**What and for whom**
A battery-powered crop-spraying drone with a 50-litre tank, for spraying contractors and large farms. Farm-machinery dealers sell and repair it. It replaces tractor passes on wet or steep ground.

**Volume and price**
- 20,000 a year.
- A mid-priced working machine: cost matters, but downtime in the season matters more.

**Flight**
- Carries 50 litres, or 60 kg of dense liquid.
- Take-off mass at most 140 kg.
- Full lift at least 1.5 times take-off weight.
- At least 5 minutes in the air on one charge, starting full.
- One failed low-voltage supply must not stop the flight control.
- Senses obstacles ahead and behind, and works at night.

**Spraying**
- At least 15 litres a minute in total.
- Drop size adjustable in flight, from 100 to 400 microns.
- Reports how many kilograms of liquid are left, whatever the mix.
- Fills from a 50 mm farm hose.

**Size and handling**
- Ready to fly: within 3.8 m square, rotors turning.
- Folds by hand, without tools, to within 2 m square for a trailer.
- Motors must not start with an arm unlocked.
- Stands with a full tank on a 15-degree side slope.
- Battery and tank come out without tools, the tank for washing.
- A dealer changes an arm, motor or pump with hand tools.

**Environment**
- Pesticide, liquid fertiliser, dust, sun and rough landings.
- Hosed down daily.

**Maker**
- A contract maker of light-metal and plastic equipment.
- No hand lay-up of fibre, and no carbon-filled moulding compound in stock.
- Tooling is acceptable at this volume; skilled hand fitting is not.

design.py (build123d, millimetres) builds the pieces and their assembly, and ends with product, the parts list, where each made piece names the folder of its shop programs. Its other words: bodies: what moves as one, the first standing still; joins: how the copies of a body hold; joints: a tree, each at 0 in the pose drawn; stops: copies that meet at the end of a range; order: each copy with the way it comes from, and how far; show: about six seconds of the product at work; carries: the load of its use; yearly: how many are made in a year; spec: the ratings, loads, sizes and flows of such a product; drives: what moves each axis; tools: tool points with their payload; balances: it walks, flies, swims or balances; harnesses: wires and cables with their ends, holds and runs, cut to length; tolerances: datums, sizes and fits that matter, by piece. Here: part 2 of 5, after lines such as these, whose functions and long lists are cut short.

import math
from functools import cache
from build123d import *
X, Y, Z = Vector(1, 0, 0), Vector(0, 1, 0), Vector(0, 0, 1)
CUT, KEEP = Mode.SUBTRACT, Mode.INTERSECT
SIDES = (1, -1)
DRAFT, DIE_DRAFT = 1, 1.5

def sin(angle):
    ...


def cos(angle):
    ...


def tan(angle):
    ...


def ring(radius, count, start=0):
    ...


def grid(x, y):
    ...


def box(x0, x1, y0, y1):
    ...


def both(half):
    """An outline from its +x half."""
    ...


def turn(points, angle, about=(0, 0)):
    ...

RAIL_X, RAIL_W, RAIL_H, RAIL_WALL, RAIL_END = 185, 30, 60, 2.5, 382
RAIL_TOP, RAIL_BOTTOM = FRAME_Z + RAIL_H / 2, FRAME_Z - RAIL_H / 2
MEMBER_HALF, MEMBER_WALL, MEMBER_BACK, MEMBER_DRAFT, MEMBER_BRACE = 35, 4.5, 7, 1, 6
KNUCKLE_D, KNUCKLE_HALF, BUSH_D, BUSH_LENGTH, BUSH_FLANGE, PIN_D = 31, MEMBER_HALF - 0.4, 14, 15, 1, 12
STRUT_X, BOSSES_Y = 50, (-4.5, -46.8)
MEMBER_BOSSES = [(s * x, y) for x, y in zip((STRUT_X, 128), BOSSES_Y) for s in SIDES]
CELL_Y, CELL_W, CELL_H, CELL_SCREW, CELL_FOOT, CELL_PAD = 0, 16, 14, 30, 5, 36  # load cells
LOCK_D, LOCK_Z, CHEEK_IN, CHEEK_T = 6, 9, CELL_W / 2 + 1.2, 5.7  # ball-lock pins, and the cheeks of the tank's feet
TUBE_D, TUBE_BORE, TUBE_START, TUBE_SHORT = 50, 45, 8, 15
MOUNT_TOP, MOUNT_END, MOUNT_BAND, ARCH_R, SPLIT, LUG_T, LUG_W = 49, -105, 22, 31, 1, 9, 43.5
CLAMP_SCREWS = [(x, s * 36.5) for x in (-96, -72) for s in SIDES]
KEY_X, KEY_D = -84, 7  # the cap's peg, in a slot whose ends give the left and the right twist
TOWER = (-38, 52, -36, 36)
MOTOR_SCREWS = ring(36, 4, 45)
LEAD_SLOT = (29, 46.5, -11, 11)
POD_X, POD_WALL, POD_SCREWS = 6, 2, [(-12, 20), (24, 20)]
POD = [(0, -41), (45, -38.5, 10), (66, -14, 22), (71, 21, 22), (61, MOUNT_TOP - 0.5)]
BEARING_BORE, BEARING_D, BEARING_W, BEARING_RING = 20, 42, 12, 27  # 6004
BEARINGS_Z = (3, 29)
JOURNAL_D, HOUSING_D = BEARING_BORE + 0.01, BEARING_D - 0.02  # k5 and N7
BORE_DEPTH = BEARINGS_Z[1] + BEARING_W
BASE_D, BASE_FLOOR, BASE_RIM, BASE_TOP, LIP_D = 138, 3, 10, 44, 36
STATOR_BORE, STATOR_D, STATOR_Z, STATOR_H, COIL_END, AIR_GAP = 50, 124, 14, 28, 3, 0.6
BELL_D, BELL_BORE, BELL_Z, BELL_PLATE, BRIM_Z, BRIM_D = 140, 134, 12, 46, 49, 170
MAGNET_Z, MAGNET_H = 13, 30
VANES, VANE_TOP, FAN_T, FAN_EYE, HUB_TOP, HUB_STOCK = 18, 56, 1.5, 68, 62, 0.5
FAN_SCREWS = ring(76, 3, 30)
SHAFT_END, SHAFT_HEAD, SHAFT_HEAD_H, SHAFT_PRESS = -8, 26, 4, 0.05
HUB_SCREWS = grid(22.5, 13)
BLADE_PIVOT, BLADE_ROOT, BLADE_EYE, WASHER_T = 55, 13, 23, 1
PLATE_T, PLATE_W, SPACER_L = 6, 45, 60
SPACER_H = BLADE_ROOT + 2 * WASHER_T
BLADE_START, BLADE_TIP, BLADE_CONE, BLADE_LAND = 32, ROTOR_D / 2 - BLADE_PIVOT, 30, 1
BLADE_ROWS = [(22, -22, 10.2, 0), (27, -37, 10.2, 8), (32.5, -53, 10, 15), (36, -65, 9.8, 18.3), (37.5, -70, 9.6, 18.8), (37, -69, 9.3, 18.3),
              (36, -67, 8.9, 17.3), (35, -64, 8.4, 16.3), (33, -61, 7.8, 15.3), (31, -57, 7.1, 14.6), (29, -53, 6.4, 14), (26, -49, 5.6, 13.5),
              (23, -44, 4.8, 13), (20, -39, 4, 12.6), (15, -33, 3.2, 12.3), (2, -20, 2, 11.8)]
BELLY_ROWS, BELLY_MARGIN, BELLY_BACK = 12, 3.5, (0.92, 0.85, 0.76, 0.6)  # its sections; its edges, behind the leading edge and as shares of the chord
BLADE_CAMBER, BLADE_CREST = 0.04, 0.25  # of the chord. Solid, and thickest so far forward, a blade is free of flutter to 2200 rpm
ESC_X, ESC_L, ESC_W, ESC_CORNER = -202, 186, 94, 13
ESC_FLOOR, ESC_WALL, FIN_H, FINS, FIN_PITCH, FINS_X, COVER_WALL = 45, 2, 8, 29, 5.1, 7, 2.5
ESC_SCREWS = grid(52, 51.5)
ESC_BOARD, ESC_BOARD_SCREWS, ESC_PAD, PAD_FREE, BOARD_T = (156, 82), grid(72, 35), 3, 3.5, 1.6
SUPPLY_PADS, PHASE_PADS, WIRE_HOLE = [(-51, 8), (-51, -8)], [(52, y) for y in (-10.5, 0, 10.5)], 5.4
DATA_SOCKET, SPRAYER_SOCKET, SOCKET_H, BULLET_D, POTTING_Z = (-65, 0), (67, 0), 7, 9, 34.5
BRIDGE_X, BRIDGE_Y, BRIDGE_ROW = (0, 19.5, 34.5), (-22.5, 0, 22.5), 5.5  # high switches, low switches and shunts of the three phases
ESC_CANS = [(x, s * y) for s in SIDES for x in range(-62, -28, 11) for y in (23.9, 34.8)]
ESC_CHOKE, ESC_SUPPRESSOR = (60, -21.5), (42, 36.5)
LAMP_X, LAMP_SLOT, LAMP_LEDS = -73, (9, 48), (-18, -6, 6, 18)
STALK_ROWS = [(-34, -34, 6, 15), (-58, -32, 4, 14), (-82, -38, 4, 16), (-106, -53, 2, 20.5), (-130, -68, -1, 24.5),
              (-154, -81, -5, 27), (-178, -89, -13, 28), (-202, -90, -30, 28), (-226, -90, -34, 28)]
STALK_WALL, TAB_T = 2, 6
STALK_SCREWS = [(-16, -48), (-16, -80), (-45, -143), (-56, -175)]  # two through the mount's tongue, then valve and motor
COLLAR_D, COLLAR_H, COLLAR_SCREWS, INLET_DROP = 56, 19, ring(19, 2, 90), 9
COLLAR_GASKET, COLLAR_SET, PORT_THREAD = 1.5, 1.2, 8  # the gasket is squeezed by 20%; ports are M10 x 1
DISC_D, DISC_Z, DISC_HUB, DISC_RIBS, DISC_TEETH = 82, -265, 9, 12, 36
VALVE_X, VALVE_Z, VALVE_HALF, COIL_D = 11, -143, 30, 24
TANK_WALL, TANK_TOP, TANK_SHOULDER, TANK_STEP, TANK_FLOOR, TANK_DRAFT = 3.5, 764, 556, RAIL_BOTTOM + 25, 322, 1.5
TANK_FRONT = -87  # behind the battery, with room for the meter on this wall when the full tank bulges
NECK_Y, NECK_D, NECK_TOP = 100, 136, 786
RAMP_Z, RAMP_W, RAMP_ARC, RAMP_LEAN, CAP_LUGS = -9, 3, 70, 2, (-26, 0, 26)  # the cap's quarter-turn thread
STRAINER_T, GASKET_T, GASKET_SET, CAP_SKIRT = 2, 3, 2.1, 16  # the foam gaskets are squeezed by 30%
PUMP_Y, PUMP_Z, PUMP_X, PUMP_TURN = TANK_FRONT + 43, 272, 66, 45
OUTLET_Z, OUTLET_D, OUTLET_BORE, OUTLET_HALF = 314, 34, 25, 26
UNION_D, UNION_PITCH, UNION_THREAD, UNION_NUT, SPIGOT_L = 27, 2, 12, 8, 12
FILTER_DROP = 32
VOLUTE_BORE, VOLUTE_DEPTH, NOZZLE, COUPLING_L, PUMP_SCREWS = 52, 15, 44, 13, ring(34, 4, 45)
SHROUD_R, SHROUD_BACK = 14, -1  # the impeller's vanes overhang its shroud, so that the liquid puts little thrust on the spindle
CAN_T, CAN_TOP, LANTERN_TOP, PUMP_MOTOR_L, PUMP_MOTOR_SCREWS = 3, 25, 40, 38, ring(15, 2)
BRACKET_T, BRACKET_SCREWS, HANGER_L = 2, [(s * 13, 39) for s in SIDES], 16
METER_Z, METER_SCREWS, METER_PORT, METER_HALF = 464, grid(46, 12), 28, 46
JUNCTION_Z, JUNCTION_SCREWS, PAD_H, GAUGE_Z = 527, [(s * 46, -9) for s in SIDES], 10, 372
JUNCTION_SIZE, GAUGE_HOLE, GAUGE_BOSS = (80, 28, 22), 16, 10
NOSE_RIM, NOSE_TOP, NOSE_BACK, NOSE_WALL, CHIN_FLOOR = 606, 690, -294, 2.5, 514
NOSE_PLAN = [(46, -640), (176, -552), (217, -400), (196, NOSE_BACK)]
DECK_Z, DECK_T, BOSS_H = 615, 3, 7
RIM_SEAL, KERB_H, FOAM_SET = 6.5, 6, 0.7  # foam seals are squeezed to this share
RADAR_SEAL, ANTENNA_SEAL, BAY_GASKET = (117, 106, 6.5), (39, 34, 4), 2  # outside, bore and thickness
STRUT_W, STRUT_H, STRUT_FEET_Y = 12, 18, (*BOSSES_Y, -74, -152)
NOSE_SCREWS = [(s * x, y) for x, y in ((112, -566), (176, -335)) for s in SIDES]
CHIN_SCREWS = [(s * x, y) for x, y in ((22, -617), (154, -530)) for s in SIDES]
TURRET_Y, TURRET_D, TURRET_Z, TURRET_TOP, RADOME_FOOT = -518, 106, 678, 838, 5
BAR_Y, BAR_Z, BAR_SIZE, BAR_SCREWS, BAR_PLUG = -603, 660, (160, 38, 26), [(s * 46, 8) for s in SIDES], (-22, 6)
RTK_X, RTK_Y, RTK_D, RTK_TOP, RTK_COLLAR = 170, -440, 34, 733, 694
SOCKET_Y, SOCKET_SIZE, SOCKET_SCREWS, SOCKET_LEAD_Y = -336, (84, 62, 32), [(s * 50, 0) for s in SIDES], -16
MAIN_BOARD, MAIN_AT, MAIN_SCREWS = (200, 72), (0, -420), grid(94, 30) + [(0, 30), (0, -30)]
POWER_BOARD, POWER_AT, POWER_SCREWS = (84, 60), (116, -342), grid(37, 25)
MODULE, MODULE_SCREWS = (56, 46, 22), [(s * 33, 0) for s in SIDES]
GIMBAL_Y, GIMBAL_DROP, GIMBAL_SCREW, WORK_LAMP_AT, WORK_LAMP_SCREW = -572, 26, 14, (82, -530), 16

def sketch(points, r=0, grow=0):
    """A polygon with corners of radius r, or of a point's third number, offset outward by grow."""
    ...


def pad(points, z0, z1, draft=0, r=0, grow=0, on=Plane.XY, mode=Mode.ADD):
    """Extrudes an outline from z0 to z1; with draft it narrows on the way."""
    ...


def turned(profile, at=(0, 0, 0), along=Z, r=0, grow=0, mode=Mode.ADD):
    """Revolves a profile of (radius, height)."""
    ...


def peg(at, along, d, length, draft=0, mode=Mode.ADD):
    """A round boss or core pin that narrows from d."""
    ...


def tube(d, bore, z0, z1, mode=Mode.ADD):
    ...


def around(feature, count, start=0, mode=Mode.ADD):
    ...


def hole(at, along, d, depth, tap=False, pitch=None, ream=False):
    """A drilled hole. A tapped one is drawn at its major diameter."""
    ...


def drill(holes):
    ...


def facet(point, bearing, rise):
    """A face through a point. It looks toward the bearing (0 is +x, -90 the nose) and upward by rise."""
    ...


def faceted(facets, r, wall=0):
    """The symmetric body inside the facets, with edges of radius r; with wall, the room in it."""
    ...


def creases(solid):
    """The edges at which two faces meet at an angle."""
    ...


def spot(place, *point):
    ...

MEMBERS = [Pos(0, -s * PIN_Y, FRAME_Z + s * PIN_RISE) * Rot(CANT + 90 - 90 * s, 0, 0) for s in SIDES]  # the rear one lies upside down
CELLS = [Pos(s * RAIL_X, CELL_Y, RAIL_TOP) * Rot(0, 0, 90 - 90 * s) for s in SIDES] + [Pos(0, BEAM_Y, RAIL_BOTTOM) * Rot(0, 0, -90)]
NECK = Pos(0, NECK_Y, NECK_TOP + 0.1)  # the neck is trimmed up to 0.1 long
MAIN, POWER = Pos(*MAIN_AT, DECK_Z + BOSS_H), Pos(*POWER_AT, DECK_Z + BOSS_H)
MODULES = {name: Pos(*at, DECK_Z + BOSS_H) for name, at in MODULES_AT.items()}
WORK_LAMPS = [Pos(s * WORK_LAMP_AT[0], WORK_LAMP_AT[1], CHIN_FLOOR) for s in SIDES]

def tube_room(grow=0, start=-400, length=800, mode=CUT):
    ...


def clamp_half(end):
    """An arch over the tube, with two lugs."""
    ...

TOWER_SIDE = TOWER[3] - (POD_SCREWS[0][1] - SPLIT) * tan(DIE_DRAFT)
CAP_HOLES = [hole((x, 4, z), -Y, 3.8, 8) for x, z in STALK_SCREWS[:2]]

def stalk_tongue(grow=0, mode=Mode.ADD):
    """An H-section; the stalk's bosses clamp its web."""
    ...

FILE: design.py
@cache
def cap_casting():
    with BuildPart() as cap:
        add(mirror(clamp_half(STALK_SCREWS[0][0] + 11), Plane.XY, mode=Mode.PRIVATE))
        stalk_tongue()
        for s in SIDES:  # gussets at its root
            loft([Pos(STALK_SCREWS[0][0] + s * 7.5, 0, z) * sketch(grid(t, half), 1) for z, t, half in ((-21, 2.5, 20), (-33.4, 2.2, 9.2))], ruled=True)
        for x, y in CLAMP_SCREWS:
            peg((x, y, -SPLIT), -Z, 7.2, LUG_T, 2.5, CUT)
        tube_room()
        peg((KEY_X, 0, -TUBE_D / 2 - 1), Z, KEY_D, (TUBE_D - TUBE_BORE) / 2 + 1, 3)
    return cap.part


def make_mount_cap():
    with BuildPart() as cap:
        add(cap_casting())
        drill(CAP_HOLES)
    return cap.part


def pod_openings(grow=0, mode=CUT):
    return [peg((-20, 0, 0), -X, 2 * ARCH_R + 2 + grow, 120, mode=mode), pad(box(-36, 34, -17, 17), -30, -120, r=15, grow=grow / 2, mode=mode)]


@cache
def make_left_pod():
    profile = [*POD, (POD[-1][0] - 4, MOUNT_TOP + 10.5), (0, MOUNT_TOP + 10.5)]
    with BuildPart() as skin:
        turned(profile, (POD_X, 0, 0))
    with BuildPart() as room:
        turned([(-POD_WALL if r == 0 else r, *rest) for r, *rest in profile], (POD_X, 0, 0), grow=-POD_WALL)
        for x, z in POD_SCREWS:
            peg((x, 75, z), -Y, 14.5, 76 - TOWER_SIDE, DRAFT, CUT)
    with BuildPart() as pod:
        add(skin.part)
        add(room.part, mode=CUT)
        pad(box(-90, 90, 0.1, 90), -60, POD[-1][1], mode=KEEP)
        pad(box(*TOWER), SPLIT, MOUNT_TOP, DIE_DRAFT, 10, mode=CUT)
        for x, z in POD_SCREWS:
            peg((x, 75, z), -Y, 10.5, 75 - TOWER_SIDE - POD_WALL, DRAFT, CUT)
            peg((x, 40, z), -Y, 4.5, 8, mode=CUT)
        pod_openings()
    return pod.part


def make_right_pod():
    with BuildPart() as pod:
        add(mirror(make_left_pod(), Plane.XZ, mode=Mode.PRIVATE))
    return pod.part


# ---------------------------------------------------------------- motor

BASE_HOLES = [hole((x, y, 0), Z, 6, 12, tap=True) for x, y in MOTOR_SCREWS]


@cache
def base_casting():
    r = BASE_D / 2
    with BuildPart() as base:
        turned([(BEARING_D / 2 - 0.3, 0), (r, 0), (r - 0.3, BASE_RIM), (r - 2.3, BASE_RIM), (r - 2.8, BASE_FLOOR, 1), (27.4, BASE_FLOOR, 1.5), (27, STATOR_Z),
                (STATOR_BORE / 2 + 0.9, STATOR_Z), (STATOR_BORE / 2 + 0.3, BASE_TOP), (LIP_D / 2 - 0.5, BASE_TOP), (LIP_D / 2 - 0.3, BORE_DEPTH - 0.3),
                (BEARING_D / 2 - 1.1, BORE_DEPTH - 0.3)])
        around(pad(box(25, r - 1.5, -1.5, 1.5), 2, BASE_RIM - 1, 2, mode=Mode.PRIVATE), 4, 45)
        around(pad(box(r - 5, r + 2, -3.5, 3.5), BASE_RIM, BASE_RIM - 5, 5, mode=Mode.PRIVATE), 24, 7.5, CUT)  # cooling air comes in here
        for x, y in MOTOR_SCREWS:
            peg((x, y, 2), Z, 12.5, 9, 2)
            peg((x, y, 0), Z, 4.7, 9, DIE_DRAFT, CUT)
        pad(box(*LEAD_SLOT), 0, BASE_FLOOR + 2, 3, 6, mode=CUT)
    return base.part


def make_motor_base():
    with BuildPart() as base:
        add(base_casting())
        r, seat = HOUSING_D / 2, STATOR_BORE / 2
        turned([(0, 0), (r + 0.5, 0), (r, 0.5), (r, BORE_DEPTH), (LIP_D / 2, BORE_DEPTH), (LIP_D / 2, BASE_TOP), (0, BASE_TOP)], mode=CUT)
        turned([(seat, STATOR_Z), (seat + 3, STATOR_Z), (seat + 3, BASE_TOP), (seat - 0.5, BASE_TOP), (seat, BASE_TOP - 0.5)], mode=CUT)
        drill(BASE_HOLES)
    return base.part


BELL_HOLES = [hole((x, y, HUB_TOP), -Z, 6, HUB_TOP - BELL_PLATE + 1, tap=True) for x, y in HUB_SCREWS]
BELL_HOLES += [hole((x, y, VANE_TOP), -Z, 3, VANE_TOP - BELL_PLATE + 1, tap=True) for x, y in FAN_SCREWS]


@cache
def bell_casting():
    r, bore, top = BELL_D / 2, BELL_BORE / 2, HUB_TOP + HUB_STOCK
    with BuildPart() as bell:
        turned([(9, BORE_DEPTH - 0.4), (BEARING_RING / 2 - 0.4, BORE_DEPTH - 0.4), (14.5, BELL_PLATE), (bore - 1.1, BELL_PLATE, 1), (bore - 0.3, BELL_Z), (r - 0.3, BELL_Z),
                (r + 0.3, BELL_PLATE + 1, 1), (BRIM_D / 2 - 2, BELL_PLATE + 1), (BRIM_D / 2 - 1.9, BRIM_Z), (15.4, BRIM_Z), (15, top), (9.6, top)])
        around(pad([(36, -9), (56, -16), (56, 16), (36, 9)], BRIM_Z, BELL_PLATE - 1, 3, 4, mode=Mode.PRIVATE), 6, 0, CUT)  # air leaves the winding here
        around(pad(box(61, BRIM_D / 2 - 2.5, -1.2, 1.2), BRIM_Z, VANE_TOP, 2.5, mode=Mode.PRIVATE), VANES, 10)
        around(pad(box(13, 63, -2.2, 2.2), BRIM_Z, VANE_TOP - 0.5, 2.5, mode=Mode.PRIVATE), 6, 30)
        for x, y in HUB_SCREWS:
            peg((x, y, BRIM_Z), Z, 13, top - BRIM_Z, DIE_DRAFT)
            peg((x, y, top), -Z, 4.7, top - BRIM_Z, DIE_DRAFT, CUT)
        for x, y in FAN_SCREWS:
            peg((x, y, BRIM_Z), Z, 7.5, VANE_TOP - BRIM_Z, 2.5)
    return bell.part


def make_motor_bell():
    with BuildPart() as bell:
        add(bell_casting())
        r, bore = BEARING_BORE / 2, BELL_BORE / 2
        turned([(0, BELL_Z), (bore + 0.5, BELL_Z), (bore, BELL_Z + 0.5), (bore, MAGNET_Z + MAGNET_H), (20, MAGNET_Z + MAGNET_H), (20, BORE_DEPTH),
                (r, BORE_DEPTH), (r, HUB_TOP), (0, HUB_TOP)], mode=CUT)
        tube(FAN_EYE, 0, HUB_TOP, HUB_TOP + 1, CUT)  # the propeller's seat, square to the bore
        drill(BELL_HOLES)
    return bell.part


def shaft_profile(stock=0):
    """From the threaded end (M20 x 1) to the head; stock is left for grinding."""
    r, low = BEARING_BORE / 2, BEARINGS_Z[0]
    return [(r - 0.8, SHAFT_END), (r, SHAFT_END + 0.8), (r, low + 2.5), (JOURNAL_D / 2 + stock, low + 3), (JOURNAL_D / 2 + stock, BORE_DEPTH), (r + stock + SHAFT_PRESS / 2, BORE_DEPTH + 1),
            (r + stock + SHAFT_PRESS / 2, HUB_TOP), (SHAFT_HEAD / 2, HUB_TOP), (SHAFT_HEAD / 2, HUB_TOP + SHAFT_HEAD_H)]


def make_motor_shaft():
    with BuildPart() as shaft:
        turned([(6, SHAFT_END), *shaft_profile(), (6, HUB_TOP + SHAFT_HEAD_H)])
    return shaft.part


SPACER_LENGTH = BEARINGS_Z[1] - BEARINGS_Z[0] - BEARING_W
OUTER_SPACER, INNER_SPACER = (BEARING_D - 0.2, 36), (25.8, BEARING_BORE + 0.1)  # outside and bore


def make_bearing_spacer():
    with BuildPart() as spacer:
        tube(*OUTER_SPACER, 0, SPACER_LENGTH)
    return spacer.part


def make_shaft_spacer():
    """The nut clamps both inner rings and this spacer against the bell, so its force doesn't pass through the balls."""
    with BuildPart() as spacer:
        tube(*INNER_SPACER, 0, SPACER_LENGTH)
    return spacer.part


def make_fan_cover():
    with BuildPart() as cover:
        with BuildSketch():
            Circle(BRIM_D / 2)
            Circle(FAN_EYE / 2, mode=CUT)
            with Locations(FAN_SCREWS):
                Circle(3.4 / 2, mode=CUT)
        extrude(amount=FAN_T)
    return cover.part


# ---------------------------------------------------------------- rotor

PLATE_OUTLINE = [(*p, 20) for p in grid(BLADE_PIVOT + 20, PLATE_W / 2)]
PLATE_EYE = SHAFT_HEAD + 0.2
PLATE_HOLES = [hole((s * BLADE_PIVOT, 0, PLATE_T), -Z, PIN_D, PLATE_T, ream=True) for s in SIDES]
PLATE_HOLES += [hole((x, y, PLATE_T), -Z, 6.4, PLATE_T) for x, y in HUB_SCREWS]
HUB_HOLES = [hole((x, y, SPACER_H), -Z, 6.4, SPACER_H) for x, y in HUB_SCREWS] + [hole((0, 0, SPACER_H), -Z, 25, SPACER_H)]


def make_blade_clamp():
    with BuildPart() as plate:
        pad(PLATE_OUTLINE, 0, PLATE_T)
        Hole(PLATE_EYE / 2)
        drill(PLATE_HOLES)
    return plate.part


def make_hub_spacer():
    with BuildPart() as spacer:
        pad(grid(SPACER_L / 2, PLATE_W / 2), 0, SPACER_H)
        drill(HUB_HOLES)
    return spacer.part


def blade_line(k, face, hand=1, start=0, stop=1):
    """Points from leading to trailing edge of section k: on its upper face (1), its lower (-1) or its camber line (0)."""
    lead, trail, thick, pitch = BLADE_ROWS[k]
    span = k / (len(BLADE_ROWS) - 1)
    foil, points = min(k / 2, 1), []
    for i in range(11):
        s = start + (stop - start) * (1 - cos(18 * i)) / 2
        shape = foil * math.sqrt(s / BLADE_CREST) * ((1 - s) / (1 - BLADE_CREST)) ** 1.5 + (1 - foil) * math.sqrt(1 - (2 * s - 1) ** 4)
        y = lead + (trail - lead) * s
        camber = min(k / 3, 1) * 4 * BLADE_CAMBER * (lead - trail) * s * (1 - s) + y * tan(pitch) + BLADE_CONE * span ** 2
        points.append(Vector(BLADE_START + (BLADE_TIP - BLADE_START) * span, hand * y, camber + face * (BLADE_LAND + (thick - BLADE_LAND) * shape) / 2))
    return points


def curve(points):
    return Edge.make_spline(points, parameters=list(range(len(points))))


@cache
def blade_eye():
    outline = [(-BLADE_EYE, -BLADE_EYE, BLADE_EYE - 3.5), (BLADE_START + 2, -BLADE_EYE, 1), (BLADE_START + 2, BLADE_EYE, 1), (-BLADE_EYE, BLADE_EYE, BLADE_EYE - 3.5)]
    with BuildPart() as eye:
        for s in SIDES:
            pad(outline, 0, s * BLADE_ROOT / 2, 2)
            peg((0, 0, s * BLADE_ROOT / 2), Z * -s, BUSH_D + 0.06, BLADE_ROOT / 2, 0.55, CUT)
            around(pad([(10.5, -4.6), (18.5, -9.5), (18.5, 9.5), (10.5, 4.6)], s * BLADE_ROOT / 2, s * 4, 1.5, 0.7, mode=Mode.PRIVATE), 6, 30, CUT)
            for pocket in (box(22, 31.3, -4.5, 4.5), *([(20.3, 7 * t), (31.3, 7 * t), (31.3, 20.6 * t), (11.2, 20.6 * t)] for t in SIDES)):
                pad(pocket, s * BLADE_ROOT / 2, s * 4, 1.5, 0.7, mode=CUT)
    return eye.part


def belly_room(hand=1):
    """The room under the camber line where the blade is too thick for one shot."""
    sections = []
    for k, (lead, trail, *_) in enumerate(BLADE_ROWS[:BELLY_ROWS]):
        back = BELLY_BACK[k] if k < 2 else BELLY_BACK[2] + (BELLY_BACK[3] - BELLY_BACK[2]) * (k - 2) / (BELLY_ROWS - 3)
        line = blade_line(k, 0, hand, BELLY_MARGIN / (lead - trail), back)
        rim = [line[-1], line[-1] + Vector(0, -hand, -20), line[0] + Vector(0, hand, -20), line[0]]
        sections.append(Face(Wire([curve(line), *(Edge.make_line(a, b) for a, b in zip(rim, rim[1:]))])))
    with BuildPart() as room:
        loft(sections)
        pad(box(BLADE_START, BLADE_START + 2.2, -30, 30), 0, -10)
    return room.part


@cache
def blade_layer(mode):
    """A solid blade is two mouldings, bonded face to face in a jig: the blade with both edges, and its belly"""
    sections = []
    for k in range(len(BLADE_ROWS)):
        upper, lower = blade_line(k, 1), blade_line(k, -1)[::-1]
        sections.append(Face(Wire([curve(upper), Edge.make_line(upper[-1], lower[0]), curve(lower), Edge.make_line(lower[-1], upper[0])])))
    with BuildPart() as belly:
        add(belly_room())
        pad(box(-30, BLADE_START, -30, 30), 0, -10)
    with BuildPart() as blade:
        add(blade_eye())
        loft(sections)
        add(belly.part, mode=mode)
    return blade.part


def make_blade_ccw():
    return blade_layer(CUT)


def make_belly_ccw():
    return blade_layer(KEEP)


def other_hand(piece):
    with BuildPart() as part:
        add(mirror(piece, Plane.XZ, mode=Mode.PRIVATE))
    return part.part


def make_blade_cw():
    return other_hand(make_blade_ccw())


def make_belly_cw():
    return other_hand(make_belly_ccw())


# A blade swings until its eye meets the spacer's corner.
BLADE_FOLD = 180 - math.degrees(math.atan2(PLATE_W / 2, BLADE_PIVOT - SPACER_L / 2) + math.asin(BLADE_EYE / math.hypot(PLATE_W / 2, BLADE_PIVOT - SPACER_L / 2)))


# ---------------------------------------------------------------- speed controller

ESC_PLAN = both([(ESC_L / 2 - ESC_CORNER, -ESC_W / 2), (ESC_L / 2, ESC_CORNER - ESC_W / 2), (ESC_L / 2, ESC_W / 2 - ESC_CORNER), (ESC_L / 2 - ESC_CORNER, ESC_W / 2)])
ESC_EAR = 7
CASE_HOLES = [hole((x, y, SPLIT), Z, 4, ESC_EAR + 1, tap=True) for x, y in ESC_SCREWS]
CASE_HOLES += [hole((x, y, ESC_FLOOR - ESC_PAD), Z, 3, ESC_PAD + ESC_WALL + FIN_H, tap=True) for x, y in ESC_BOARD_SCREWS]


def esc_ears(z0, z1):
    for x, y in ESC_SCREWS:
        pad(box(x - 5, x + 5, y - math.copysign(6.2, y), y + math.copysign(4.5, y)), z0, z1, 2, 2.5)


@cache
def case_casting():
    top = ESC_FLOOR + ESC_WALL
    with BuildPart() as case:
        pad(ESC_PLAN, SPLIT, top, DIE_DRAFT, 8)
        fillet(case.edges().group_by(Axis.Z)[-1], 3)
        esc_ears(SPLIT, SPLIT + ESC_EAR)
        fin = loft([Plane.XY.offset(top - 1.5) * sketch(grid(1.3, ESC_W / 2 - 2)), Plane.XY.offset(top + FIN_H) * sketch(grid(0.8, ESC_W / 2 - 6))], ruled=True, mode=Mode.PRIVATE)
        with GridLocations(FIN_PITCH, 0, FINS, 1):
            add(Pos(FINS_X, 0, 0) * fin)
        pad(ESC_PLAN, SPLIT, ESC_FLOOR, DIE_DRAFT, 8, -ESC_WALL, mode=CUT)
        for x, y in ESC_BOARD_SCREWS:
            peg((x, y, ESC_FLOOR), -Z, 7, ESC_PAD, 3)
            peg((x, y, top), Z, 7, FIN_H, 3)
        pad(grid(LAMP_SLOT[0] / 2, LAMP_SLOT[1] / 2), top, ESC_FLOOR, 3, 4, on=Plane((LAMP_X, 0, 0)), mode=CUT)
        tube_room()
    return case.part


def make_controller_case():
    with BuildPart() as case:
        add(case_casting())
        drill(CASE_HOLES)
    return case.part


THERMAL_PAD = (-8, 36, -28, 28)


def make_thermal_pad():
    with BuildPart() as part:
        pad(box(*THERMAL_PAD), 0, -PAD_FREE)
    return part.part


def make_potting():
    """Clear silicone fills the case over the board: only the capacitors and the sealed sockets stand out of it. The room beyond drains at the seam."""
    face = ESC_FLOOR - ESC_PAD - BOARD_T
    with BuildPart() as potting:
        pad(ESC_PLAN, SPLIT, ESC_FLOOR, DIE_DRAFT, 8, -ESC_WALL)
        split(bisect_by=Plane.XY.offset(POTTING_Z))
        pad(grid(ESC_BOARD[0] / 2, ESC_BOARD[1] / 2), face, face + BOARD_T, mode=CUT)
        pad(box(*THERMAL_PAD), face, ESC_FLOOR, mode=CUT)
        for x, y in ESC_BOARD_SCREWS:
            peg((x, y, ESC_FLOOR), -Z, 7, ESC_PAD + BOARD_T + 1.7, 3, CUT)
        for points, d in ((SUPPLY_PADS + PHASE_PADS, BULLET_D), ((DATA_SOCKET, SPRAYER_SOCKET), 15.5), (ESC_CANS, 10.2)):
            for x, y in points:
                peg((x, y, face), -Z, d, SOCKET_H, mode=CUT)
        for x, y in (ESC_CHOKE, ESC_SUPPRESSOR):  # the board lies face down
            pad(box(x - 5, x + 5, -y - 3.5, -y + 3.5), face, face - 4, mode=CUT)
        for x in BRIDGE_X:  # it also flows round the small parts
            pad(box(x - 6, x + 6, BRIDGE_Y[0] - 2 * BRIDGE_ROW, BRIDGE_Y[2] + 2 * BRIDGE_ROW), face, face - 5.1, mode=CUT)
    return potting.part


def make_lamp_lens():
    with BuildPart() as lens:
        pad(grid(LAMP_SLOT[0] / 2, LAMP_SLOT[1] / 2), 0, 2, 20, 4, 1.8)
        pad(grid(LAMP_SLOT[0] / 2, LAMP_SLOT[1] / 2), 0, -1.2, 3, 4, -0.1)
    return lens.part


def make_controller_cover():
    """The lid of the case, arched to clamp the tube."""
    face, r = SPLIT - 0.4, TUBE_D / 2
    with BuildPart() as cover:
        turned([(0, -ESC_L / 2), (r + COVER_WALL, 1 - ESC_L / 2), (r + COVER_WALL, ESC_L / 2 - 1), (0, ESC_L / 2)], along=X)
        split(bisect_by=Plane.XY.offset(-1), keep=Keep.BOTTOM)
        pad(ESC_PLAN, face, face - COVER_WALL, 3, 8)
        esc_ears(face, -4)
        for x, y in ESC_SCREWS:
            s = math.copysign(1, y)
            loft([Plane.XY.offset(-1) * sketch(box(x - 1, x + 1, s * 12, s * 45)), Plane.XY.offset(-22) * sketch(box(x - 0.7, x + 0.7, s * 12, s * 15))], ruled=True)
            peg((x, y, SPLIT), -Z, 4.6, 5, 0.5, CUT)
        pad([(-r, 30), (-r, -r, r), (r, -r, r), (r, 30)], -ESC_L, ESC_L, on=Plane.YZ, mode=CUT)
    return cover.part


def bare_board(size, screws, wires=()):
    with BuildPart() as board:
        with BuildSketch():
            Rectangle(*size)
            with Locations(screws):
                Circle(3.2 / 2, mode=CUT)
            for at in wires:
                with Locations(at):
                    Circle(WIRE_HOLE / 2, mode=CUT)
        extrude(amount=BOARD_T)
    return board.part


def make_controller_board():
    return bare_board(ESC_BOARD, ESC_BOARD_SCREWS, SUPPLY_PADS + PHASE_PADS)

# ---------------------------------------------------------------- stalk and atomizer

def stalk_body(wall):
    """The stalk's skin, or with wall the room in it."""
    sections = []
    for k, (z, x0, x1, half) in enumerate(STALK_ROWS):
        above, below = STALK_ROWS[max(k - 1, 0)], STALK_ROWS[min(k + 1, len(STALK_ROWS) - 1)]
        x0, x1 = (x + s * wall * math.hypot(1, (below[i] - above[i]) / (below[0] - above[0])) for x, s, i in ((x0, 1, 1), (x1, -1, 2)))
        z += wall / 4 * ((k == 0) - (k == len(STALK_ROWS) - 1))
        arch = [Vector((x0 + x1) / 2 + (x1 - x0) / 2 * cos(a), (half - wall) * sin(a) - wall / 4 * (a in (0, 180)), z) for a in range(0, 181, 30)]
        sections.append(Face(Wire([curve(arch), Edge.make_line(arch[-1], arch[0])])))
    return loft(sections, mode=Mode.PRIVATE)


def coil_notch(grow=0, mode=CUT):
    return peg((-22, 0, VALVE_Z), X, COIL_D + 0.6 + grow, 100, mode=mode)


STALK_SEAT = TAB_T / 2 + 2.5


def stalk_half(wells):
    """The +y half, with wells for the screws' heads or with bosses for their threads."""
    with BuildPart() as room:
        add(stalk_body(STALK_WALL))
        for k, (x, z) in enumerate(STALK_SCREWS):
            peg((x, TAB_T / 2 - 0.5 * (k < 2), z), Y, 10.6 if wells else 7, 30, -DRAFT, CUT)
    with BuildPart() as half:
        add(stalk_body(0))
        add(room.part, mode=CUT)
        stalk_tongue(0.3, CUT)
        coil_notch()
        for (x, z), depth in zip(STALK_SCREWS, (11.5, 13, 21, 23)):
            if wells:
                peg((x, STALK_SEAT, z), Y, 7.4, 30, -DRAFT, CUT)
            peg((x, 0, z), Y, 3.9 if wells else 2.9, STALK_SEAT + 1 if wells else depth, 0.6, CUT)
    return half.part


def make_stalk_front():
    return stalk_half(True)


def make_stalk_back():
    with BuildPart() as half:
        add(mirror(stalk_half(False), Plane.XZ, mode=Mode.PRIVATE))
    return half.part


COLLAR_HOLES = [hole((COLLAR_D / 2, 0, -INLET_DROP), -X, 10, PORT_THREAD + 1, tap=True, pitch=1)]


def inlet_core(reach=0, mode=CUT):
    return peg((COLLAR_D / 2 + reach, 0, -INLET_DROP), -X, 8.6 + 2 * reach * tan(0.6), reach + PORT_THREAD + 1, 0.6, mode)


def collar_moulding():
    r, floor, rim = COLLAR_D / 2, 2.5 - COLLAR_H, -COLLAR_SET
    with BuildPart() as collar:
        turned([(r, rim), (r - 0.4, -COLLAR_H, 4), (5.2, -COLLAR_H), (5, rim), (7.2, rim), (7.5, floor, 0.8), (r - 3.3, floor, 1.5), (r - 3, rim)])  # the inner tube keeps the shaft dry
        pad(box(r - PORT_THREAD - 0.3, r - 2.2, -7.2, 7.2), floor - 0.5, rim, DRAFT, 1.5)
        pad(box(r - PORT_THREAD + 2, r - 3, -4.6, 4.6), -COLLAR_H, -INLET_DROP - 6.8, 2, 1, mode=CUT)
        inlet_core()
        for x, y in COLLAR_SCREWS:
            peg((x, y, floor - 1), Z, 8, -floor + 1, DRAFT)
            peg((x, y, 0), -Z, 3.8, COLLAR_H, 0.5, CUT)
        for x, y in ring(11.5, 6):
            peg((x, y, floor), -Z, 4.5, 2.5, DRAFT, CUT)
    return collar.part


def make_feed_collar():
    with BuildPart() as collar:
        add(collar_moulding())
        drill(COLLAR_HOLES)
    return collar.part


COLLAR_GASKET_HOLES = [((0, 0), 10), *[(at, 8) for at in COLLAR_SCREWS]]


def make_collar_gasket():
    with BuildPart() as gasket:
        with BuildSketch():
            Circle(COLLAR_D / 2)
            for at, d in COLLAR_GASKET_HOLES:
                with Locations(at):
                    Circle(d / 2, mode=CUT)
        extrude(amount=COLLAR_GASKET)
    return gasket.part


def make_spray_disc():
    r = DISC_D / 2
    with BuildPart() as disc:
        turned([(0, 0), (r, 0), (r - 0.5, 2), (6.5, 2, 1), (5.8, DISC_HUB), (0, DISC_HUB)])
        around(pad(box(15, r - 10, -0.7, 0.7), 2, 6, DRAFT, mode=Mode.PRIVATE), DISC_RIBS)  # ribs throw the liquid out
        tooth = loft([Plane.XY.offset(2) * sketch(box(r - 6, r - 0.8, -2.2, 2.2)), Plane.XY.offset(12) * sketch(box(r - 5.6, r - 3.6, -1.8, 1.8))], ruled=True, mode=Mode.PRIVATE)
        around(tooth, DISC_TEETH)  # and the teeth break the drops again
        with BuildSketch():
            Circle(3.05)
            with Locations((4.55, 0)):
                Rectangle(4, 8, mode=CUT)
        extrude(amount=DISC_HUB, mode=CUT)
    return disc.part


# ---------------------------------------------------------------- tank

def drafted(point, bearing, rise):
    """A tank face that falls away from the mould's parting at x = 0."""
    at, normal = facet(point, bearing, rise)
    return at, normal + X * tan(TANK_DRAFT)


TANK_BODIES = [
    ([drafted((0, 0, TANK_TOP), 0, 90), drafted((0, 0, TANK_SHOULDER - RAIL_X * tan(TANK_DRAFT)), 0, -90), drafted((0, -124, 0), -90, 0),
      drafted((0, 358, 0), 90, 0), drafted((0, -124, 715), -90, 45), drafted((0, 358, 695), 90, 50), facet((242, 120, 0), -4, 0), facet((242, 120, 0), 9, 0),
      facet((238, 120, 690), 0, 42), facet((205, -124, 0), -45, 0)], 30),
    ([drafted((0, 0, TANK_SHOULDER + 50), 0, 90), drafted((0, 0, TANK_STEP), 0, -90), drafted((0, -40, 0), -90, 0), drafted((0, 364, 0), 90, 0), facet((138, 0, 0), 0, 0)], 14),
    ([drafted((0, 0, TANK_SHOULDER + 60), 0, 90), drafted((0, 0, TANK_FLOOR), 0, -90), drafted((0, TANK_FRONT, 0), -90, 0), drafted((0, 10, TANK_FLOOR), 90, -42),
      facet((128, 0, 0), 0, 0)], 14)]
TANK_HOLES = [hole((0, PUMP_Y, OUTLET_Z), Z, OUTLET_BORE, TANK_WALL + 1), hole((0, TANK_FRONT, GAUGE_Z), Y, GAUGE_HOLE, TANK_WALL + 1)]


RAMPS = [Pos(0, 0, RAMP_Z) * Rot(0, 0, a) * Rot(RAMP_LEAN, 0, 0) for a in (0, 180)]


def neck_ramps():
    r = NECK_D / 2
    section = Rot(0, 0, -RAMP_ARC / 2) * (Plane.XZ * sketch([(r - 1, -0.05), (r + RAMP_W, 0.1, 0.6), (r + RAMP_W, 2.2, 1), (r - 1, 4.6)]))
    return [NECK * place * Solid.revolve(section, RAMP_ARC, Axis.Z) for place in RAMPS]


@cache
def tank_body(wall, neck_top=NECK_TOP):
    """The tank's skin, or with wall the room in it."""
    pockets = [pad(box(-58, 70, 598, 642), s * 250, s * 217, 16, 20, on=Plane.YZ, mode=Mode.PRIVATE) for s in SIDES]  # hand holds
    with BuildPart() as body:
        add([faceted(facets, r, wall) for facets, r in TANK_BODIES])
        peg((0, NECK_Y, TANK_TOP - 20), Z, NECK_D - 2 * wall, neck_top - TANK_TOP + 20 + wall)
        turned([(-wall, 0), (27, 0, 7), (39, 24), (-wall, 24)], (0, PUMP_Y, OUTLET_Z), grow=-wall)
        fillet(creases(body.part).filter_by_position(Axis.Z, 0, NECK_TOP - 1), 3 + wall)
        add([pocket.solid().offset_3d([], 3 + wall, kind=Kind.ARC) for pocket in pockets], mode=CUT)
        fillet(creases(body.part).filter_by_position(Axis.Z, 0, NECK_TOP - 1), 7 - wall)
    return body.part


def make_tank():
    with BuildPart() as tank:
        add([tank_body(0), *neck_ramps()])
        add(tank_body(TANK_WALL), mode=CUT)
        drill(TANK_HOLES)
    return tank.part


FOOT_HOLES = [hole((CHEEK_IN + CHEEK_T, 0, LOCK_Z), -X, LOCK_D + 0.2, 2 * (CHEEK_IN + CHEEK_T))]
FEET = {"side": (-38, 16, 64, 0), "rear": (-16, 26, 118, 2)}  # both edges and half length of the sole, and its load cell


def over_foot(kind, drop=0, mode=CUT):
    """What lies above the tank's wall, or drop under it, seen from a load cell."""
    ridge = (TANK_SHOULDER - RAIL_X * tan(TANK_DRAFT) if kind == "side" else TANK_STEP) - drop
    section = [(0, ridge), (400, ridge + 400 * tan(TANK_DRAFT)), (400, ridge + 80), (-400, ridge + 80), (-400, ridge + 400 * tan(TANK_DRAFT))]
    return pad(section, -600, 600, on=Plane(CELLS[FEET[kind][3]].inverse() * Plane.XZ.location), mode=mode)


def foot_moulding(kind):
    """A ribbed sole, welded to the tank, spreads the load to its upright walls; two cheeks straddle the load cell."""
    x0, x1, half, _ = FEET[kind]
    top = TANK_SHOULDER - RAIL_TOP if kind == "side" else TANK_STEP - RAIL_BOTTOM
    with BuildPart() as ribs:
        for s in SIDES:
            pad(box(s * CHEEK_IN, s * (CHEEK_IN + CHEEK_T), 2 - half, half - 2), top + 4, 1.5, 0.6)
            for y in range(CELL_SCREW + 14, half, 14 if kind == "side" else 30):
                pad(box(x0 + 1.5, x1 - 1.5, s * y - 1.4, s * y + 1.4), top + 4, CELL_H - 3, 0.6)
        pad([(-18, 1.5), (18, 1.5), (half, top - 7), (half, top + 4), (-half, top + 4), (-half, top - 7)], -60, 60, on=Plane.YZ, mode=KEEP)
    with BuildPart() as foot:
        pad(box(x0, x1, -half, half), top + 4, 0, DRAFT, 2)
        over_foot(kind, TANK_WALL, KEEP)
        add(ribs.part)
        for y in (-14, -7, 0, 7, 14):  # these stand on the cell
            pad(box(x0 + 1.5, x1 - 1.5, y - 1.6, y + 1.6), top + 4, CELL_H, 0.6)
        over_foot(kind)
    return foot.part


def tank_foot(kind):
    with BuildPart() as foot:
        add(foot_moulding(kind))
        drill(FOOT_HOLES)
    return foot.part


def make_side_foot():
    return tank_foot("side")


def make_rear_foot():
    return tank_foot("rear")


def make_pump_hanger():
    """Welded under the tank's floor. z = 0 is the face for the pump's bracket, and the origin lies on the pump's axis."""
    top = TANK_FLOOR - PUMP_Z + (PUMP_X + LANTERN_TOP) * tan(TANK_DRAFT)
    with BuildPart() as hanger:
        pad(box(-24, 24, top - TANK_WALL, top), 0, -HANGER_L, TANK_DRAFT)
        pad(both([(16, 38), (22, top - 2)]), 0, -3, TANK_DRAFT)
        for x, y in BRACKET_SCREWS:
            pad(box(x - 1.8, x + 1.8, y, top - 1.5), 0, -HANGER_L, TANK_DRAFT)
            peg((x, y, 0), -Z, 10.5, HANGER_L, TANK_DRAFT)
            peg((x, y, 0), -Z, 3.4, HANGER_L, 0.6, CUT)
    return hanger.part


BRACKET_OUTLINE = both([(21, -21, 20), (21, 46, 6)])
BRACKET_HOLES = [((0, 0), 14.2), (turn(PUMP_SCREWS, PUMP_TURN)[0], 9), *[(at, 4.5) for at in turn(ring(PUMP_MOTOR_SCREWS[0][0], 4), PUMP_TURN)], *[(at, 5.2) for at in BRACKET_SCREWS]]


def make_pump_bracket():
    """Between lantern and motor: it carries the pump at its centre of mass and sets the nozzle's angle."""
    with BuildPart() as bracket:
        pad(BRACKET_OUTLINE, 0, BRACKET_T)
        for at, d in BRACKET_HOLES:
            peg(at, Z, d, BRACKET_T, mode=CUT)
    return bracket.part


CAP_ROOF = STRAINER_T + 2 * GASKET_SET
VENT_Z = CAP_ROOF + 7


def cap_windows():
    """The steel that reaches down through the cap's rim, outside the gasket, and forms the top of each lug."""
    r = NECK_D / 2
    window = Solid.make_loft([(Plane.XY.offset(z) * sketch(box(r + 0.1, r + RAMP_W + 0.6, -7, 7), grow=(z - RAMP_Z) * tan(DRAFT))).outer_wire() for z in (-CAP_SKIRT, CAP_ROOF + 4)])
    return [(Rot(0, 0, 180 * k + a) * window).split(Plane(place)) for k, place in enumerate(RAMPS) for a in CAP_LUGS]


def make_tank_cap():
    r, lip, top = NECK_D / 2 + RAMP_W + 0.3, GASKET_BORE / 2, CAP_ROOF + 3
    with BuildPart() as cap:
        turned([(r + 0.22, -CAP_SKIRT), (r + 6, -CAP_SKIRT), (r + 5.9, 2.5 - CAP_SKIRT), (r + 3.4, 2.5 - CAP_SKIRT), (r + 3, top, 2), (24, top, 2), (20, VENT_Z + 3, 3), (1.5, VENT_Z + 3),
                (1.6, VENT_Z), (18, VENT_Z, 1), (22, CAP_ROOF, 4), (r, CAP_ROOF)])
        turned([(lip - 2, CAP_ROOF), (lip - 1.9, CAP_ROOF - 1.5), (lip - 0.06, CAP_ROOF - 1.5), (lip, CAP_ROOF)])
        for x, y in ring(6.5, 6):  # air comes in past the vent valve
            peg((x, y, VENT_Z), Z, 3.6, 3, DRAFT, CUT)
        around(pad(box(r + 2, r + 5.6, -1.4, 1.4), 2 - CAP_SKIRT, top - 3, DRAFT, 0.8, mode=Mode.PRIVATE), 24, 7.5)
        wing = loft([Plane.XY.offset(top - 1) * sketch(box(26, r - 8, -2.2, 2.2), 2), Plane.XY.offset(top + 15) * sketch(box(40, r - 12, -1.6, 1.6), 1.5)], ruled=True, mode=Mode.PRIVATE)
        around(wing, 2)  # grips
        for a in CAP_LUGS:
            around(pad(box(NECK_D / 2 + 0.3, r + 0.25, -6.8, 6.8), RAMP_Z + 2, RAMP_Z - 5, DRAFT, mode=Mode.PRIVATE), 2, a)
        add(cap_windows(), mode=CUT)
    return cap.part


GASKET_D, GASKET_BORE = NECK_D - 0.4, NECK_D - 8


def make_cap_gasket():
    with BuildPart() as gasket:
        tube(GASKET_D, GASKET_BORE, 0, GASKET_T)
    return gasket.part


def make_vent_valve():
    with BuildPart() as valve:
        turned([(0, -1.6), (4, -1.4), (11, -0.5), (11, 0), (1.5, 0), (1.5, 3), (2.1, 3), (2.1, 3.5), (1, 5), (0, 5)])
    return valve.part


def strainer_room(mode=CUT):
    return turned([(0, STRAINER_T), (NECK_D / 2 - 5.8, STRAINER_T), (NECK_D / 2 - 6, -4.5), (42, -78), (0, -78)], mode=mode)


def make_strainer():
    r = NECK_D / 2
    with BuildPart() as strainer:
        turned([(0, STRAINER_T), (r - 0.5, STRAINER_T), (r - 0.6, 0), (r - TANK_WALL - 0.5, 0), (r - TANK_WALL - 0.6, -5), (43.6, -80), (0, -80)])
        strainer_room()
        for k in range(-8, 9):
            reach = math.sqrt(39 ** 2 - (4.4 * k) ** 2)
            for s in SIDES:
                pad(box(4.4 * k - 0.8, 4.4 * k + 0.8, s * 1.5, s * reach), -78, -80, 3, mode=CUT)
    return strainer.part


def make_meter_pad():
    """Welded to the tank's front wall. z = 0 is the face on which meter and junction box stand."""
    low, high, half = -28, JUNCTION_Z - METER_Z + 12, 56
    fall = half * tan(TANK_DRAFT)
    with BuildPart() as plate:
        pad([(-half, -fall), (0, 0), (half, -fall), (half - 0.1, 2), (0.1 - half, 2)], -high, -low, on=Plane((0, 0, -PAD_H), X, -Y))
        for x, y in METER_SCREWS + [(x, y + JUNCTION_Z - METER_Z) for x, y in JUNCTION_SCREWS]:
            peg((x, y, 1 - PAD_H), Z, 8, PAD_H - 1, DRAFT)
            peg((x, y, 0), -Z, 2.35, 8.5, 0.6, CUT)
    return plate.part


OUTLET_RISE = OUTLET_Z - PUMP_Z
OUTLET_HOLES = [hole((OUTLET_HALF, 0, 0), -X, OUTLET_BORE, 2 * OUTLET_HALF, ream=True)]
OUTLET_HOLES += [hole((0, 0, -FILTER_DROP), Z, UNION_D, UNION_THREAD + 1, tap=True, pitch=UNION_PITCH)]
OUTLET_PORTS = [(X, OUTLET_HALF, OUTLET_BORE - 0.6), (-X, OUTLET_HALF, OUTLET_BORE - 0.6), (Z, OUTLET_RISE, OUTLET_BORE + 0.2), (-Z, FILTER_DROP, OUTLET_BORE)]


def outlet_cores(mode=CUT):
    """The four core pins: to both pumps, from the tank, and for the filter."""
    return [peg(out * reach, -out, d, reach, 0.6, mode) for out, reach, d in OUTLET_PORTS]


def outlet_moulding():
    r = OUTLET_D / 2
    with BuildPart() as tee:
        turned([(0, -OUTLET_HALF), (r - 0.6, -OUTLET_HALF), (r, 0.6 - OUTLET_HALF), (r, OUTLET_HALF - 0.6), (r - 0.6, OUTLET_HALF), (0, OUTLET_HALF)], along=X)
        turned([(0, -FILTER_DROP), (r - 0.6, -FILTER_DROP), (r - 0.6, 0), (15.5, 0), (15.5, OUTLET_RISE - 4, 1), (22, OUTLET_RISE - 3), (22, OUTLET_RISE), (0, OUTLET_RISE)])
        outlet_cores()
    return tee.part


def make_outlet_tee():
    with BuildPart() as tee:
        add(outlet_moulding())
        drill(OUTLET_HOLES)
    return tee.part


# ---------------------------------------------------------------- pump: z runs outward from the volute's open face, x along its nozzle

VOLUTE_MOUTH = OUTLET_HALF + UNION_NUT - PUMP_X
VOLUTE_HOLES = [hole((0, 0, VOLUTE_MOUTH), Z, UNION_D, -VOLUTE_DEPTH - VOLUTE_MOUTH, tap=True, pitch=UNION_PITCH),
                hole((NOZZLE, 0, -VOLUTE_DEPTH / 2), -X, 10, PORT_THREAD + 1, tap=True, pitch=1)]


def nozzle_core(reach=0, mode=CUT):
    return peg((NOZZLE + reach, 0, -VOLUTE_DEPTH / 2), -X, 9 + 2 * reach * tan(0.6), NOZZLE + reach - 23, 0.6, mode)


def volute_moulding():
    r, mid, back, eye = VOLUTE_BORE / 2, -VOLUTE_DEPTH / 2, -VOLUTE_DEPTH - 3, OUTLET_BORE / 2
    with BuildPart() as volute:
        turned([(r, 0), (r + 3.5, 0), (r + 3.7, mid), (r + 3.5, back, 3), (eye + 4.2, back, 1), (eye + 4, VOLUTE_MOUTH), (eye, VOLUTE_MOUTH), (eye - 0.2, -VOLUTE_DEPTH),
                (r - 0.3, -VOLUTE_DEPTH, 1)])
        around(pad(box(eye + 3, 22, -1.3, 1.3), back + 1, VOLUTE_MOUTH + 2, DRAFT, 0.8, mode=Mode.PRIVATE), 12, 15)  # ribs
        turned([(0, r + 1), (6.8, r + 1), (6.8, r + 5), (8, r + 7), (8, NOZZLE), (0, NOZZLE)], (0, 0, mid), X)
        for x, y in PUMP_SCREWS:
            for s in SIDES:
                peg((x, y, mid), Z * s, 9.6, -mid, DRAFT)
            peg((x, y, 0), -Z, 2.9, VOLUTE_DEPTH - 2, 0.6, CUT)
        nozzle_core()
    return volute.part


def make_pump_volute():
    with BuildPart() as volute:
        add(volute_moulding())
        drill(VOLUTE_HOLES)
    return volute.part


def pump_flange(z0, z1):
    pad(grid(30.5, 30.5), z0, z1, DRAFT, 9)
    for x, y in PUMP_SCREWS:
        peg((x, y, z0), Z, 3.9, z1 - z0, DRAFT, CUT)


def make_pump_can():
    """The wall between the liquid and the drive magnet."""
    with BuildPart() as can:
        pump_flange(0, CAN_T)
        peg((0, 0, CAN_T), Z, 30.4, CAN_TOP - CAN_T, 0.6)
        turned([(0, 0), (13.8, 0), (13.55, CAN_TOP - 1.6), (4.6, CAN_TOP - 1.6), (4.4, CAN_TOP - 7), (2.54, CAN_TOP - 7), (2.54, CAN_TOP - 1.6), (0, CAN_TOP - 1.6)], mode=CUT)
        tube(57.7, 53.3, 0, 1.15, CUT)  # for an O-ring 54 x 1.5
    return can.part


IMPELLER_TOP = CAN_TOP - 7.3


def impeller_moulding():
    with BuildPart() as impeller:
        turned([(2.3, -7), (5, -7), (6, -3.2, 1), (SHROUD_R - 0.05, -3.2), (SHROUD_R, SHROUD_BACK), (7, SHROUD_BACK), (6.9, 2), (6, 2),
                (5.85, IMPELLER_TOP), (0, IMPELLER_TOP), (0, IMPELLER_TOP - 2.5), (2, IMPELLER_TOP - 2.5)])
        vane = [(9, -1), (17, 1.5, 12), (21.6, 9), (20, 9.8), (15.8, 3.1, 10), (8.5, 0.8)]
        around(pad(vane, SHROUD_BACK, 1 - VOLUTE_DEPTH, DRAFT, mode=Mode.PRIVATE), 6, 15)
    return impeller.part


IMPELLER_HOLES = [hole((0, 0, -7), Z, 5.1, CAN_TOP, ream=True)]


def make_pump_impeller():
    with BuildPart() as impeller:
        add(impeller_moulding())
        drill(IMPELLER_HOLES)
    return impeller.part


def make_pump_lantern():
    with BuildPart() as lantern:
        pump_flange(CAN_T, 2 * CAN_T)
        peg((0, 0, 2 * CAN_T), Z, 54, LANTERN_TOP - 2 * CAN_T, DRAFT)
        peg((0, 0, CAN_T), Z, 49, LANTERN_TOP - 2 * CAN_T, DRAFT, CUT)
        for (x, y), d in [((0, 0), 14.2)] + [(p, 4.5) for p in PUMP_MOTOR_SCREWS]:
            peg((x, y, LANTERN_TOP - CAN_T), Z, d, CAN_T, DRAFT, CUT)
    return lantern.part


# ---------------------------------------------------------------- nose and tail

def along_plan(plan, k, z, rise):
    """The facet that stands on edge k of a plan."""
    (x0, y0), (x1, y1) = plan[k], plan[k + 1]
    return facet((x0, y0, z), math.degrees(math.atan2(x0 - x1, y1 - y0)), rise)


NOSE_FACETS = [facet((0, 0, NOSE_TOP), 0, 90), facet((0, 0, NOSE_RIM - 14), 0, -90), facet((0, NOSE_PLAN[0][1], NOSE_RIM), -90, 9), facet((0, NOSE_BACK, NOSE_RIM), 90, 3),
               facet((0, -635, 638), -90, 42),  # the brow
               along_plan(NOSE_PLAN, 0, NOSE_RIM, 6), along_plan(NOSE_PLAN, 1, NOSE_RIM, 8), along_plan(NOSE_PLAN, 2, NOSE_RIM, 8),
               facet((70, -618, 642), -50, 46), facet((212, -400, 640), -6, 48), facet((*NOSE_PLAN[1], 622), -28, 56)]  # the last clears the blade tips
CHIN_PLAN = [*NOSE_PLAN[:2], (189, -504), (142, -473)]
CHIN_FACETS = [facet((0, 0, CHIN_FLOOR), 0, -90), facet((0, 0, NOSE_RIM + 14), 0, 90), facet((0, NOSE_PLAN[0][1], NOSE_RIM), -90, -14), facet((0, CHIN_PLAN[-1][1], NOSE_RIM), 90, -3),
               along_plan(CHIN_PLAN, 0, NOSE_RIM, -12), along_plan(CHIN_PLAN, 1, NOSE_RIM, -18), along_plan(CHIN_PLAN, 2, NOSE_RIM, -3)]
NOSE_SEAT = DECK_Z + 8
HEAD_BAY = box(-58, 58, SOCKET_Y - 35, NOSE_BACK + 20)  # the battery's head comes down here


@cache
def nose_body(wall):
    with BuildPart() as body:
        add(faceted(NOSE_FACETS, 6, wall))
        for s in SIDES:  # collars round the positioning antennas
            turned([(0, DECK_Z + 4), (27 - wall, DECK_Z + 4), (24 - wall, RTK_COLLAR - wall, 5 - wall), (0, RTK_COLLAR - wall)], (s * RTK_X, RTK_Y, 0))
        pad(HEAD_BAY, NOSE_TOP + 1, DECK_Z + 0.5 - 30 * bool(wall), 2, 8, 3 + wall, mode=CUT)
        pad(box(-BAR_SIZE[0] / 2, BAR_SIZE[0] / 2, -60, BAR_SIZE[1] / 2), BAR_Z - wall, NOSE_TOP + 1, -DRAFT, 8, 0.5 + wall, Plane((0, BAR_Y, 0)), CUT)  # the camera bar's ledge
        for x, y in NOSE_SCREWS:
            peg((x, y, NOSE_SEAT + NOSE_WALL - wall), Z, 9 + 2 * wall, 80, -2, CUT)
    return body.part


GASKET_TOP = DECK_Z + FOAM_SET * BAY_GASKET
LEAD_NOTCH = [(-11, 0), (11, 0), (8, 21), (-8, 21)]
SPOUTS = [Pos(s * (HEAD_BAY[1][0] + 1.6), SOCKET_Y + SOCKET_LEAD_Y, DECK_Z) for s in SIDES]


def nose_notches(mode=CUT):
    """The bay's wall stands on its gasket, and comes down over the grommets on the battery socket's spouts."""
    leads = [pad(LEAD_NOTCH, -4, 4, on=Plane(place * Plane.YZ.location), mode=mode) for place in SPOUTS]
    return [pad(HEAD_BAY, NOSE_RIM, GASKET_TOP, 2, 8, 5, mode=mode), *leads]


def make_nose_cover():
    with BuildPart() as cover:
        add(nose_body(0))
        add(nose_body(NOSE_WALL), mode=CUT)
        split(bisect_by=Plane.XY.offset(NOSE_RIM))
        nose_notches()
        peg((0, TURRET_Y, NOSE_TOP + 1), -Z, TURRET_D + 2, 8, DRAFT, CUT)
        for (x, y), d in [(BAR_PLUG, 14), *[(at, 4.6) for at in BAR_SCREWS]]:
            peg((x, y + BAR_Y, BAR_Z), -Z, d, NOSE_WALL, DRAFT, CUT)
        for s in SIDES:
            peg((s * RTK_X, RTK_Y, RTK_COLLAR), -Z, RTK_D + 1, NOSE_WALL + 1, DRAFT, CUT)
        for x, y in NOSE_SCREWS:
            peg((x, y, NOSE_SEAT), Z, 3.9, NOSE_WALL, DRAFT, CUT)
    return cover.part


def make_radome():
    r, top = TURRET_D / 2, TURRET_TOP - TURRET_Z
    with BuildPart() as dome:
        turned([(r, RADOME_FOOT), (r - 2.8, top, 8), (0, top), (0, top - 2), (r - 4.8, top - 2, 6), (r - 2, RADOME_FOOT)])
    return dome.part


CHIN_HOLES = [((s * GIMBAL_SCREW, GIMBAL_Y), 3.4) for s in SIDES] + [((0, GIMBAL_Y + 8), 12)]
CHIN_HOLES += [((p.position.X + s * WORK_LAMP_SCREW, p.position.Y), 3.4 if s else 10) for p in WORK_LAMPS for s in (1, 0, -1)]


def make_chin_cover():
    with BuildPart() as room:
        add(faceted(CHIN_FACETS, 6, NOSE_WALL))
        for x, y in CHIN_SCREWS:
            peg((x, y, DECK_Z - DECK_T), -Z, 12.5, 110, -0.7, CUT)
    with BuildPart() as rim:
        pad(grid(300, 700), NOSE_RIM - 0.4, NOSE_TOP)
        for x, y in CHIN_SCREWS:
            peg((x, y, NOSE_RIM - 1), Z, 15, DECK_Z - DECK_T - NOSE_RIM + 2, mode=CUT)
    with BuildPart() as chin:
        add(faceted(CHIN_FACETS, 6))
        add([room.part, rim.part], mode=CUT)
        for x, y in CHIN_SCREWS:
            peg((x, y, DECK_Z - DECK_T - NOSE_WALL), -Z, 8.5, 110, -0.7, CUT)
            peg((x, y, DECK_Z - DECK_T), -Z, 3.9, NOSE_WALL, DRAFT, CUT)
        for (x, y), d in CHIN_HOLES:
            peg((x, y, CHIN_FLOOR + NOSE_WALL), -Z, d, NOSE_WALL, DRAFT, CUT)
        for s in SIDES:  # the struts pass here
            pad(box(s * STRUT_X - 14, s * STRUT_X + 14, -484, -466), NOSE_RIM, 578, 5, mode=CUT)
        for k in range(-3, 4):  # drain and vent slots
            pad(box(26 * k - 9, 26 * k + 9, -494, -490), CHIN_FLOOR + NOSE_WALL, CHIN_FLOOR, DRAFT, 1.5, mode=CUT)
    return chin.part


BOARD_SCREWS = [spot(MAIN, *p) for p in MAIN_SCREWS] + [spot(POWER, *p) for p in POWER_SCREWS]
MODULE_FEET = [spot(place, *p) for place in MODULES.values() for p in MODULE_SCREWS]
STRUTS = [MEMBERS[0] * Pos(s * STRUT_X, 0, MEMBER_HALF + STRUT_H / 2) for s in SIDES]
STRUT_TOPS = [p * Pos(0, y, STRUT_H / 2) for y in STRUT_FEET_Y for p in STRUTS]
DECK_FEET = STRUT_TOPS + [MEMBERS[0] * Pos(x, y, MEMBER_HALF) for x, y in MEMBER_BOSSES[2:]]
STRUT_ENDS = (STRUT_FEET_Y[-1] - 10, 4)
STRUT_HOLES = [hole((0, y, STRUT_H / 2), -Z, 4.5 if y in BOSSES_Y else 4, STRUT_H, tap=y not in BOSSES_Y) for y in STRUT_FEET_Y]
SOCKET_WAY = (-26, 26, SOCKET_Y - 26, SOCKET_Y + 26)


def make_deck_strut():
    """Two carry the deck's overhang and the radar, and keep their first mode above the blades' passing."""
    with BuildPart() as strut:
        pad(box(-STRUT_W / 2, STRUT_W / 2, *STRUT_ENDS), -STRUT_H / 2, STRUT_H / 2)
        drill(STRUT_HOLES)
    return strut.part


def deck_feet(d, floor=0):
    """Cones that end on the struts or on the cross member, or floor above them."""
    cones = [peg((foot.position.X, foot.position.Y - 1, DECK_Z), -Z, d, 40, 3, Mode.PRIVATE) for foot in DECK_FEET]
    return [cone.solid().split(Plane(foot).offset(floor)) for cone, foot in zip(cones, DECK_FEET)]
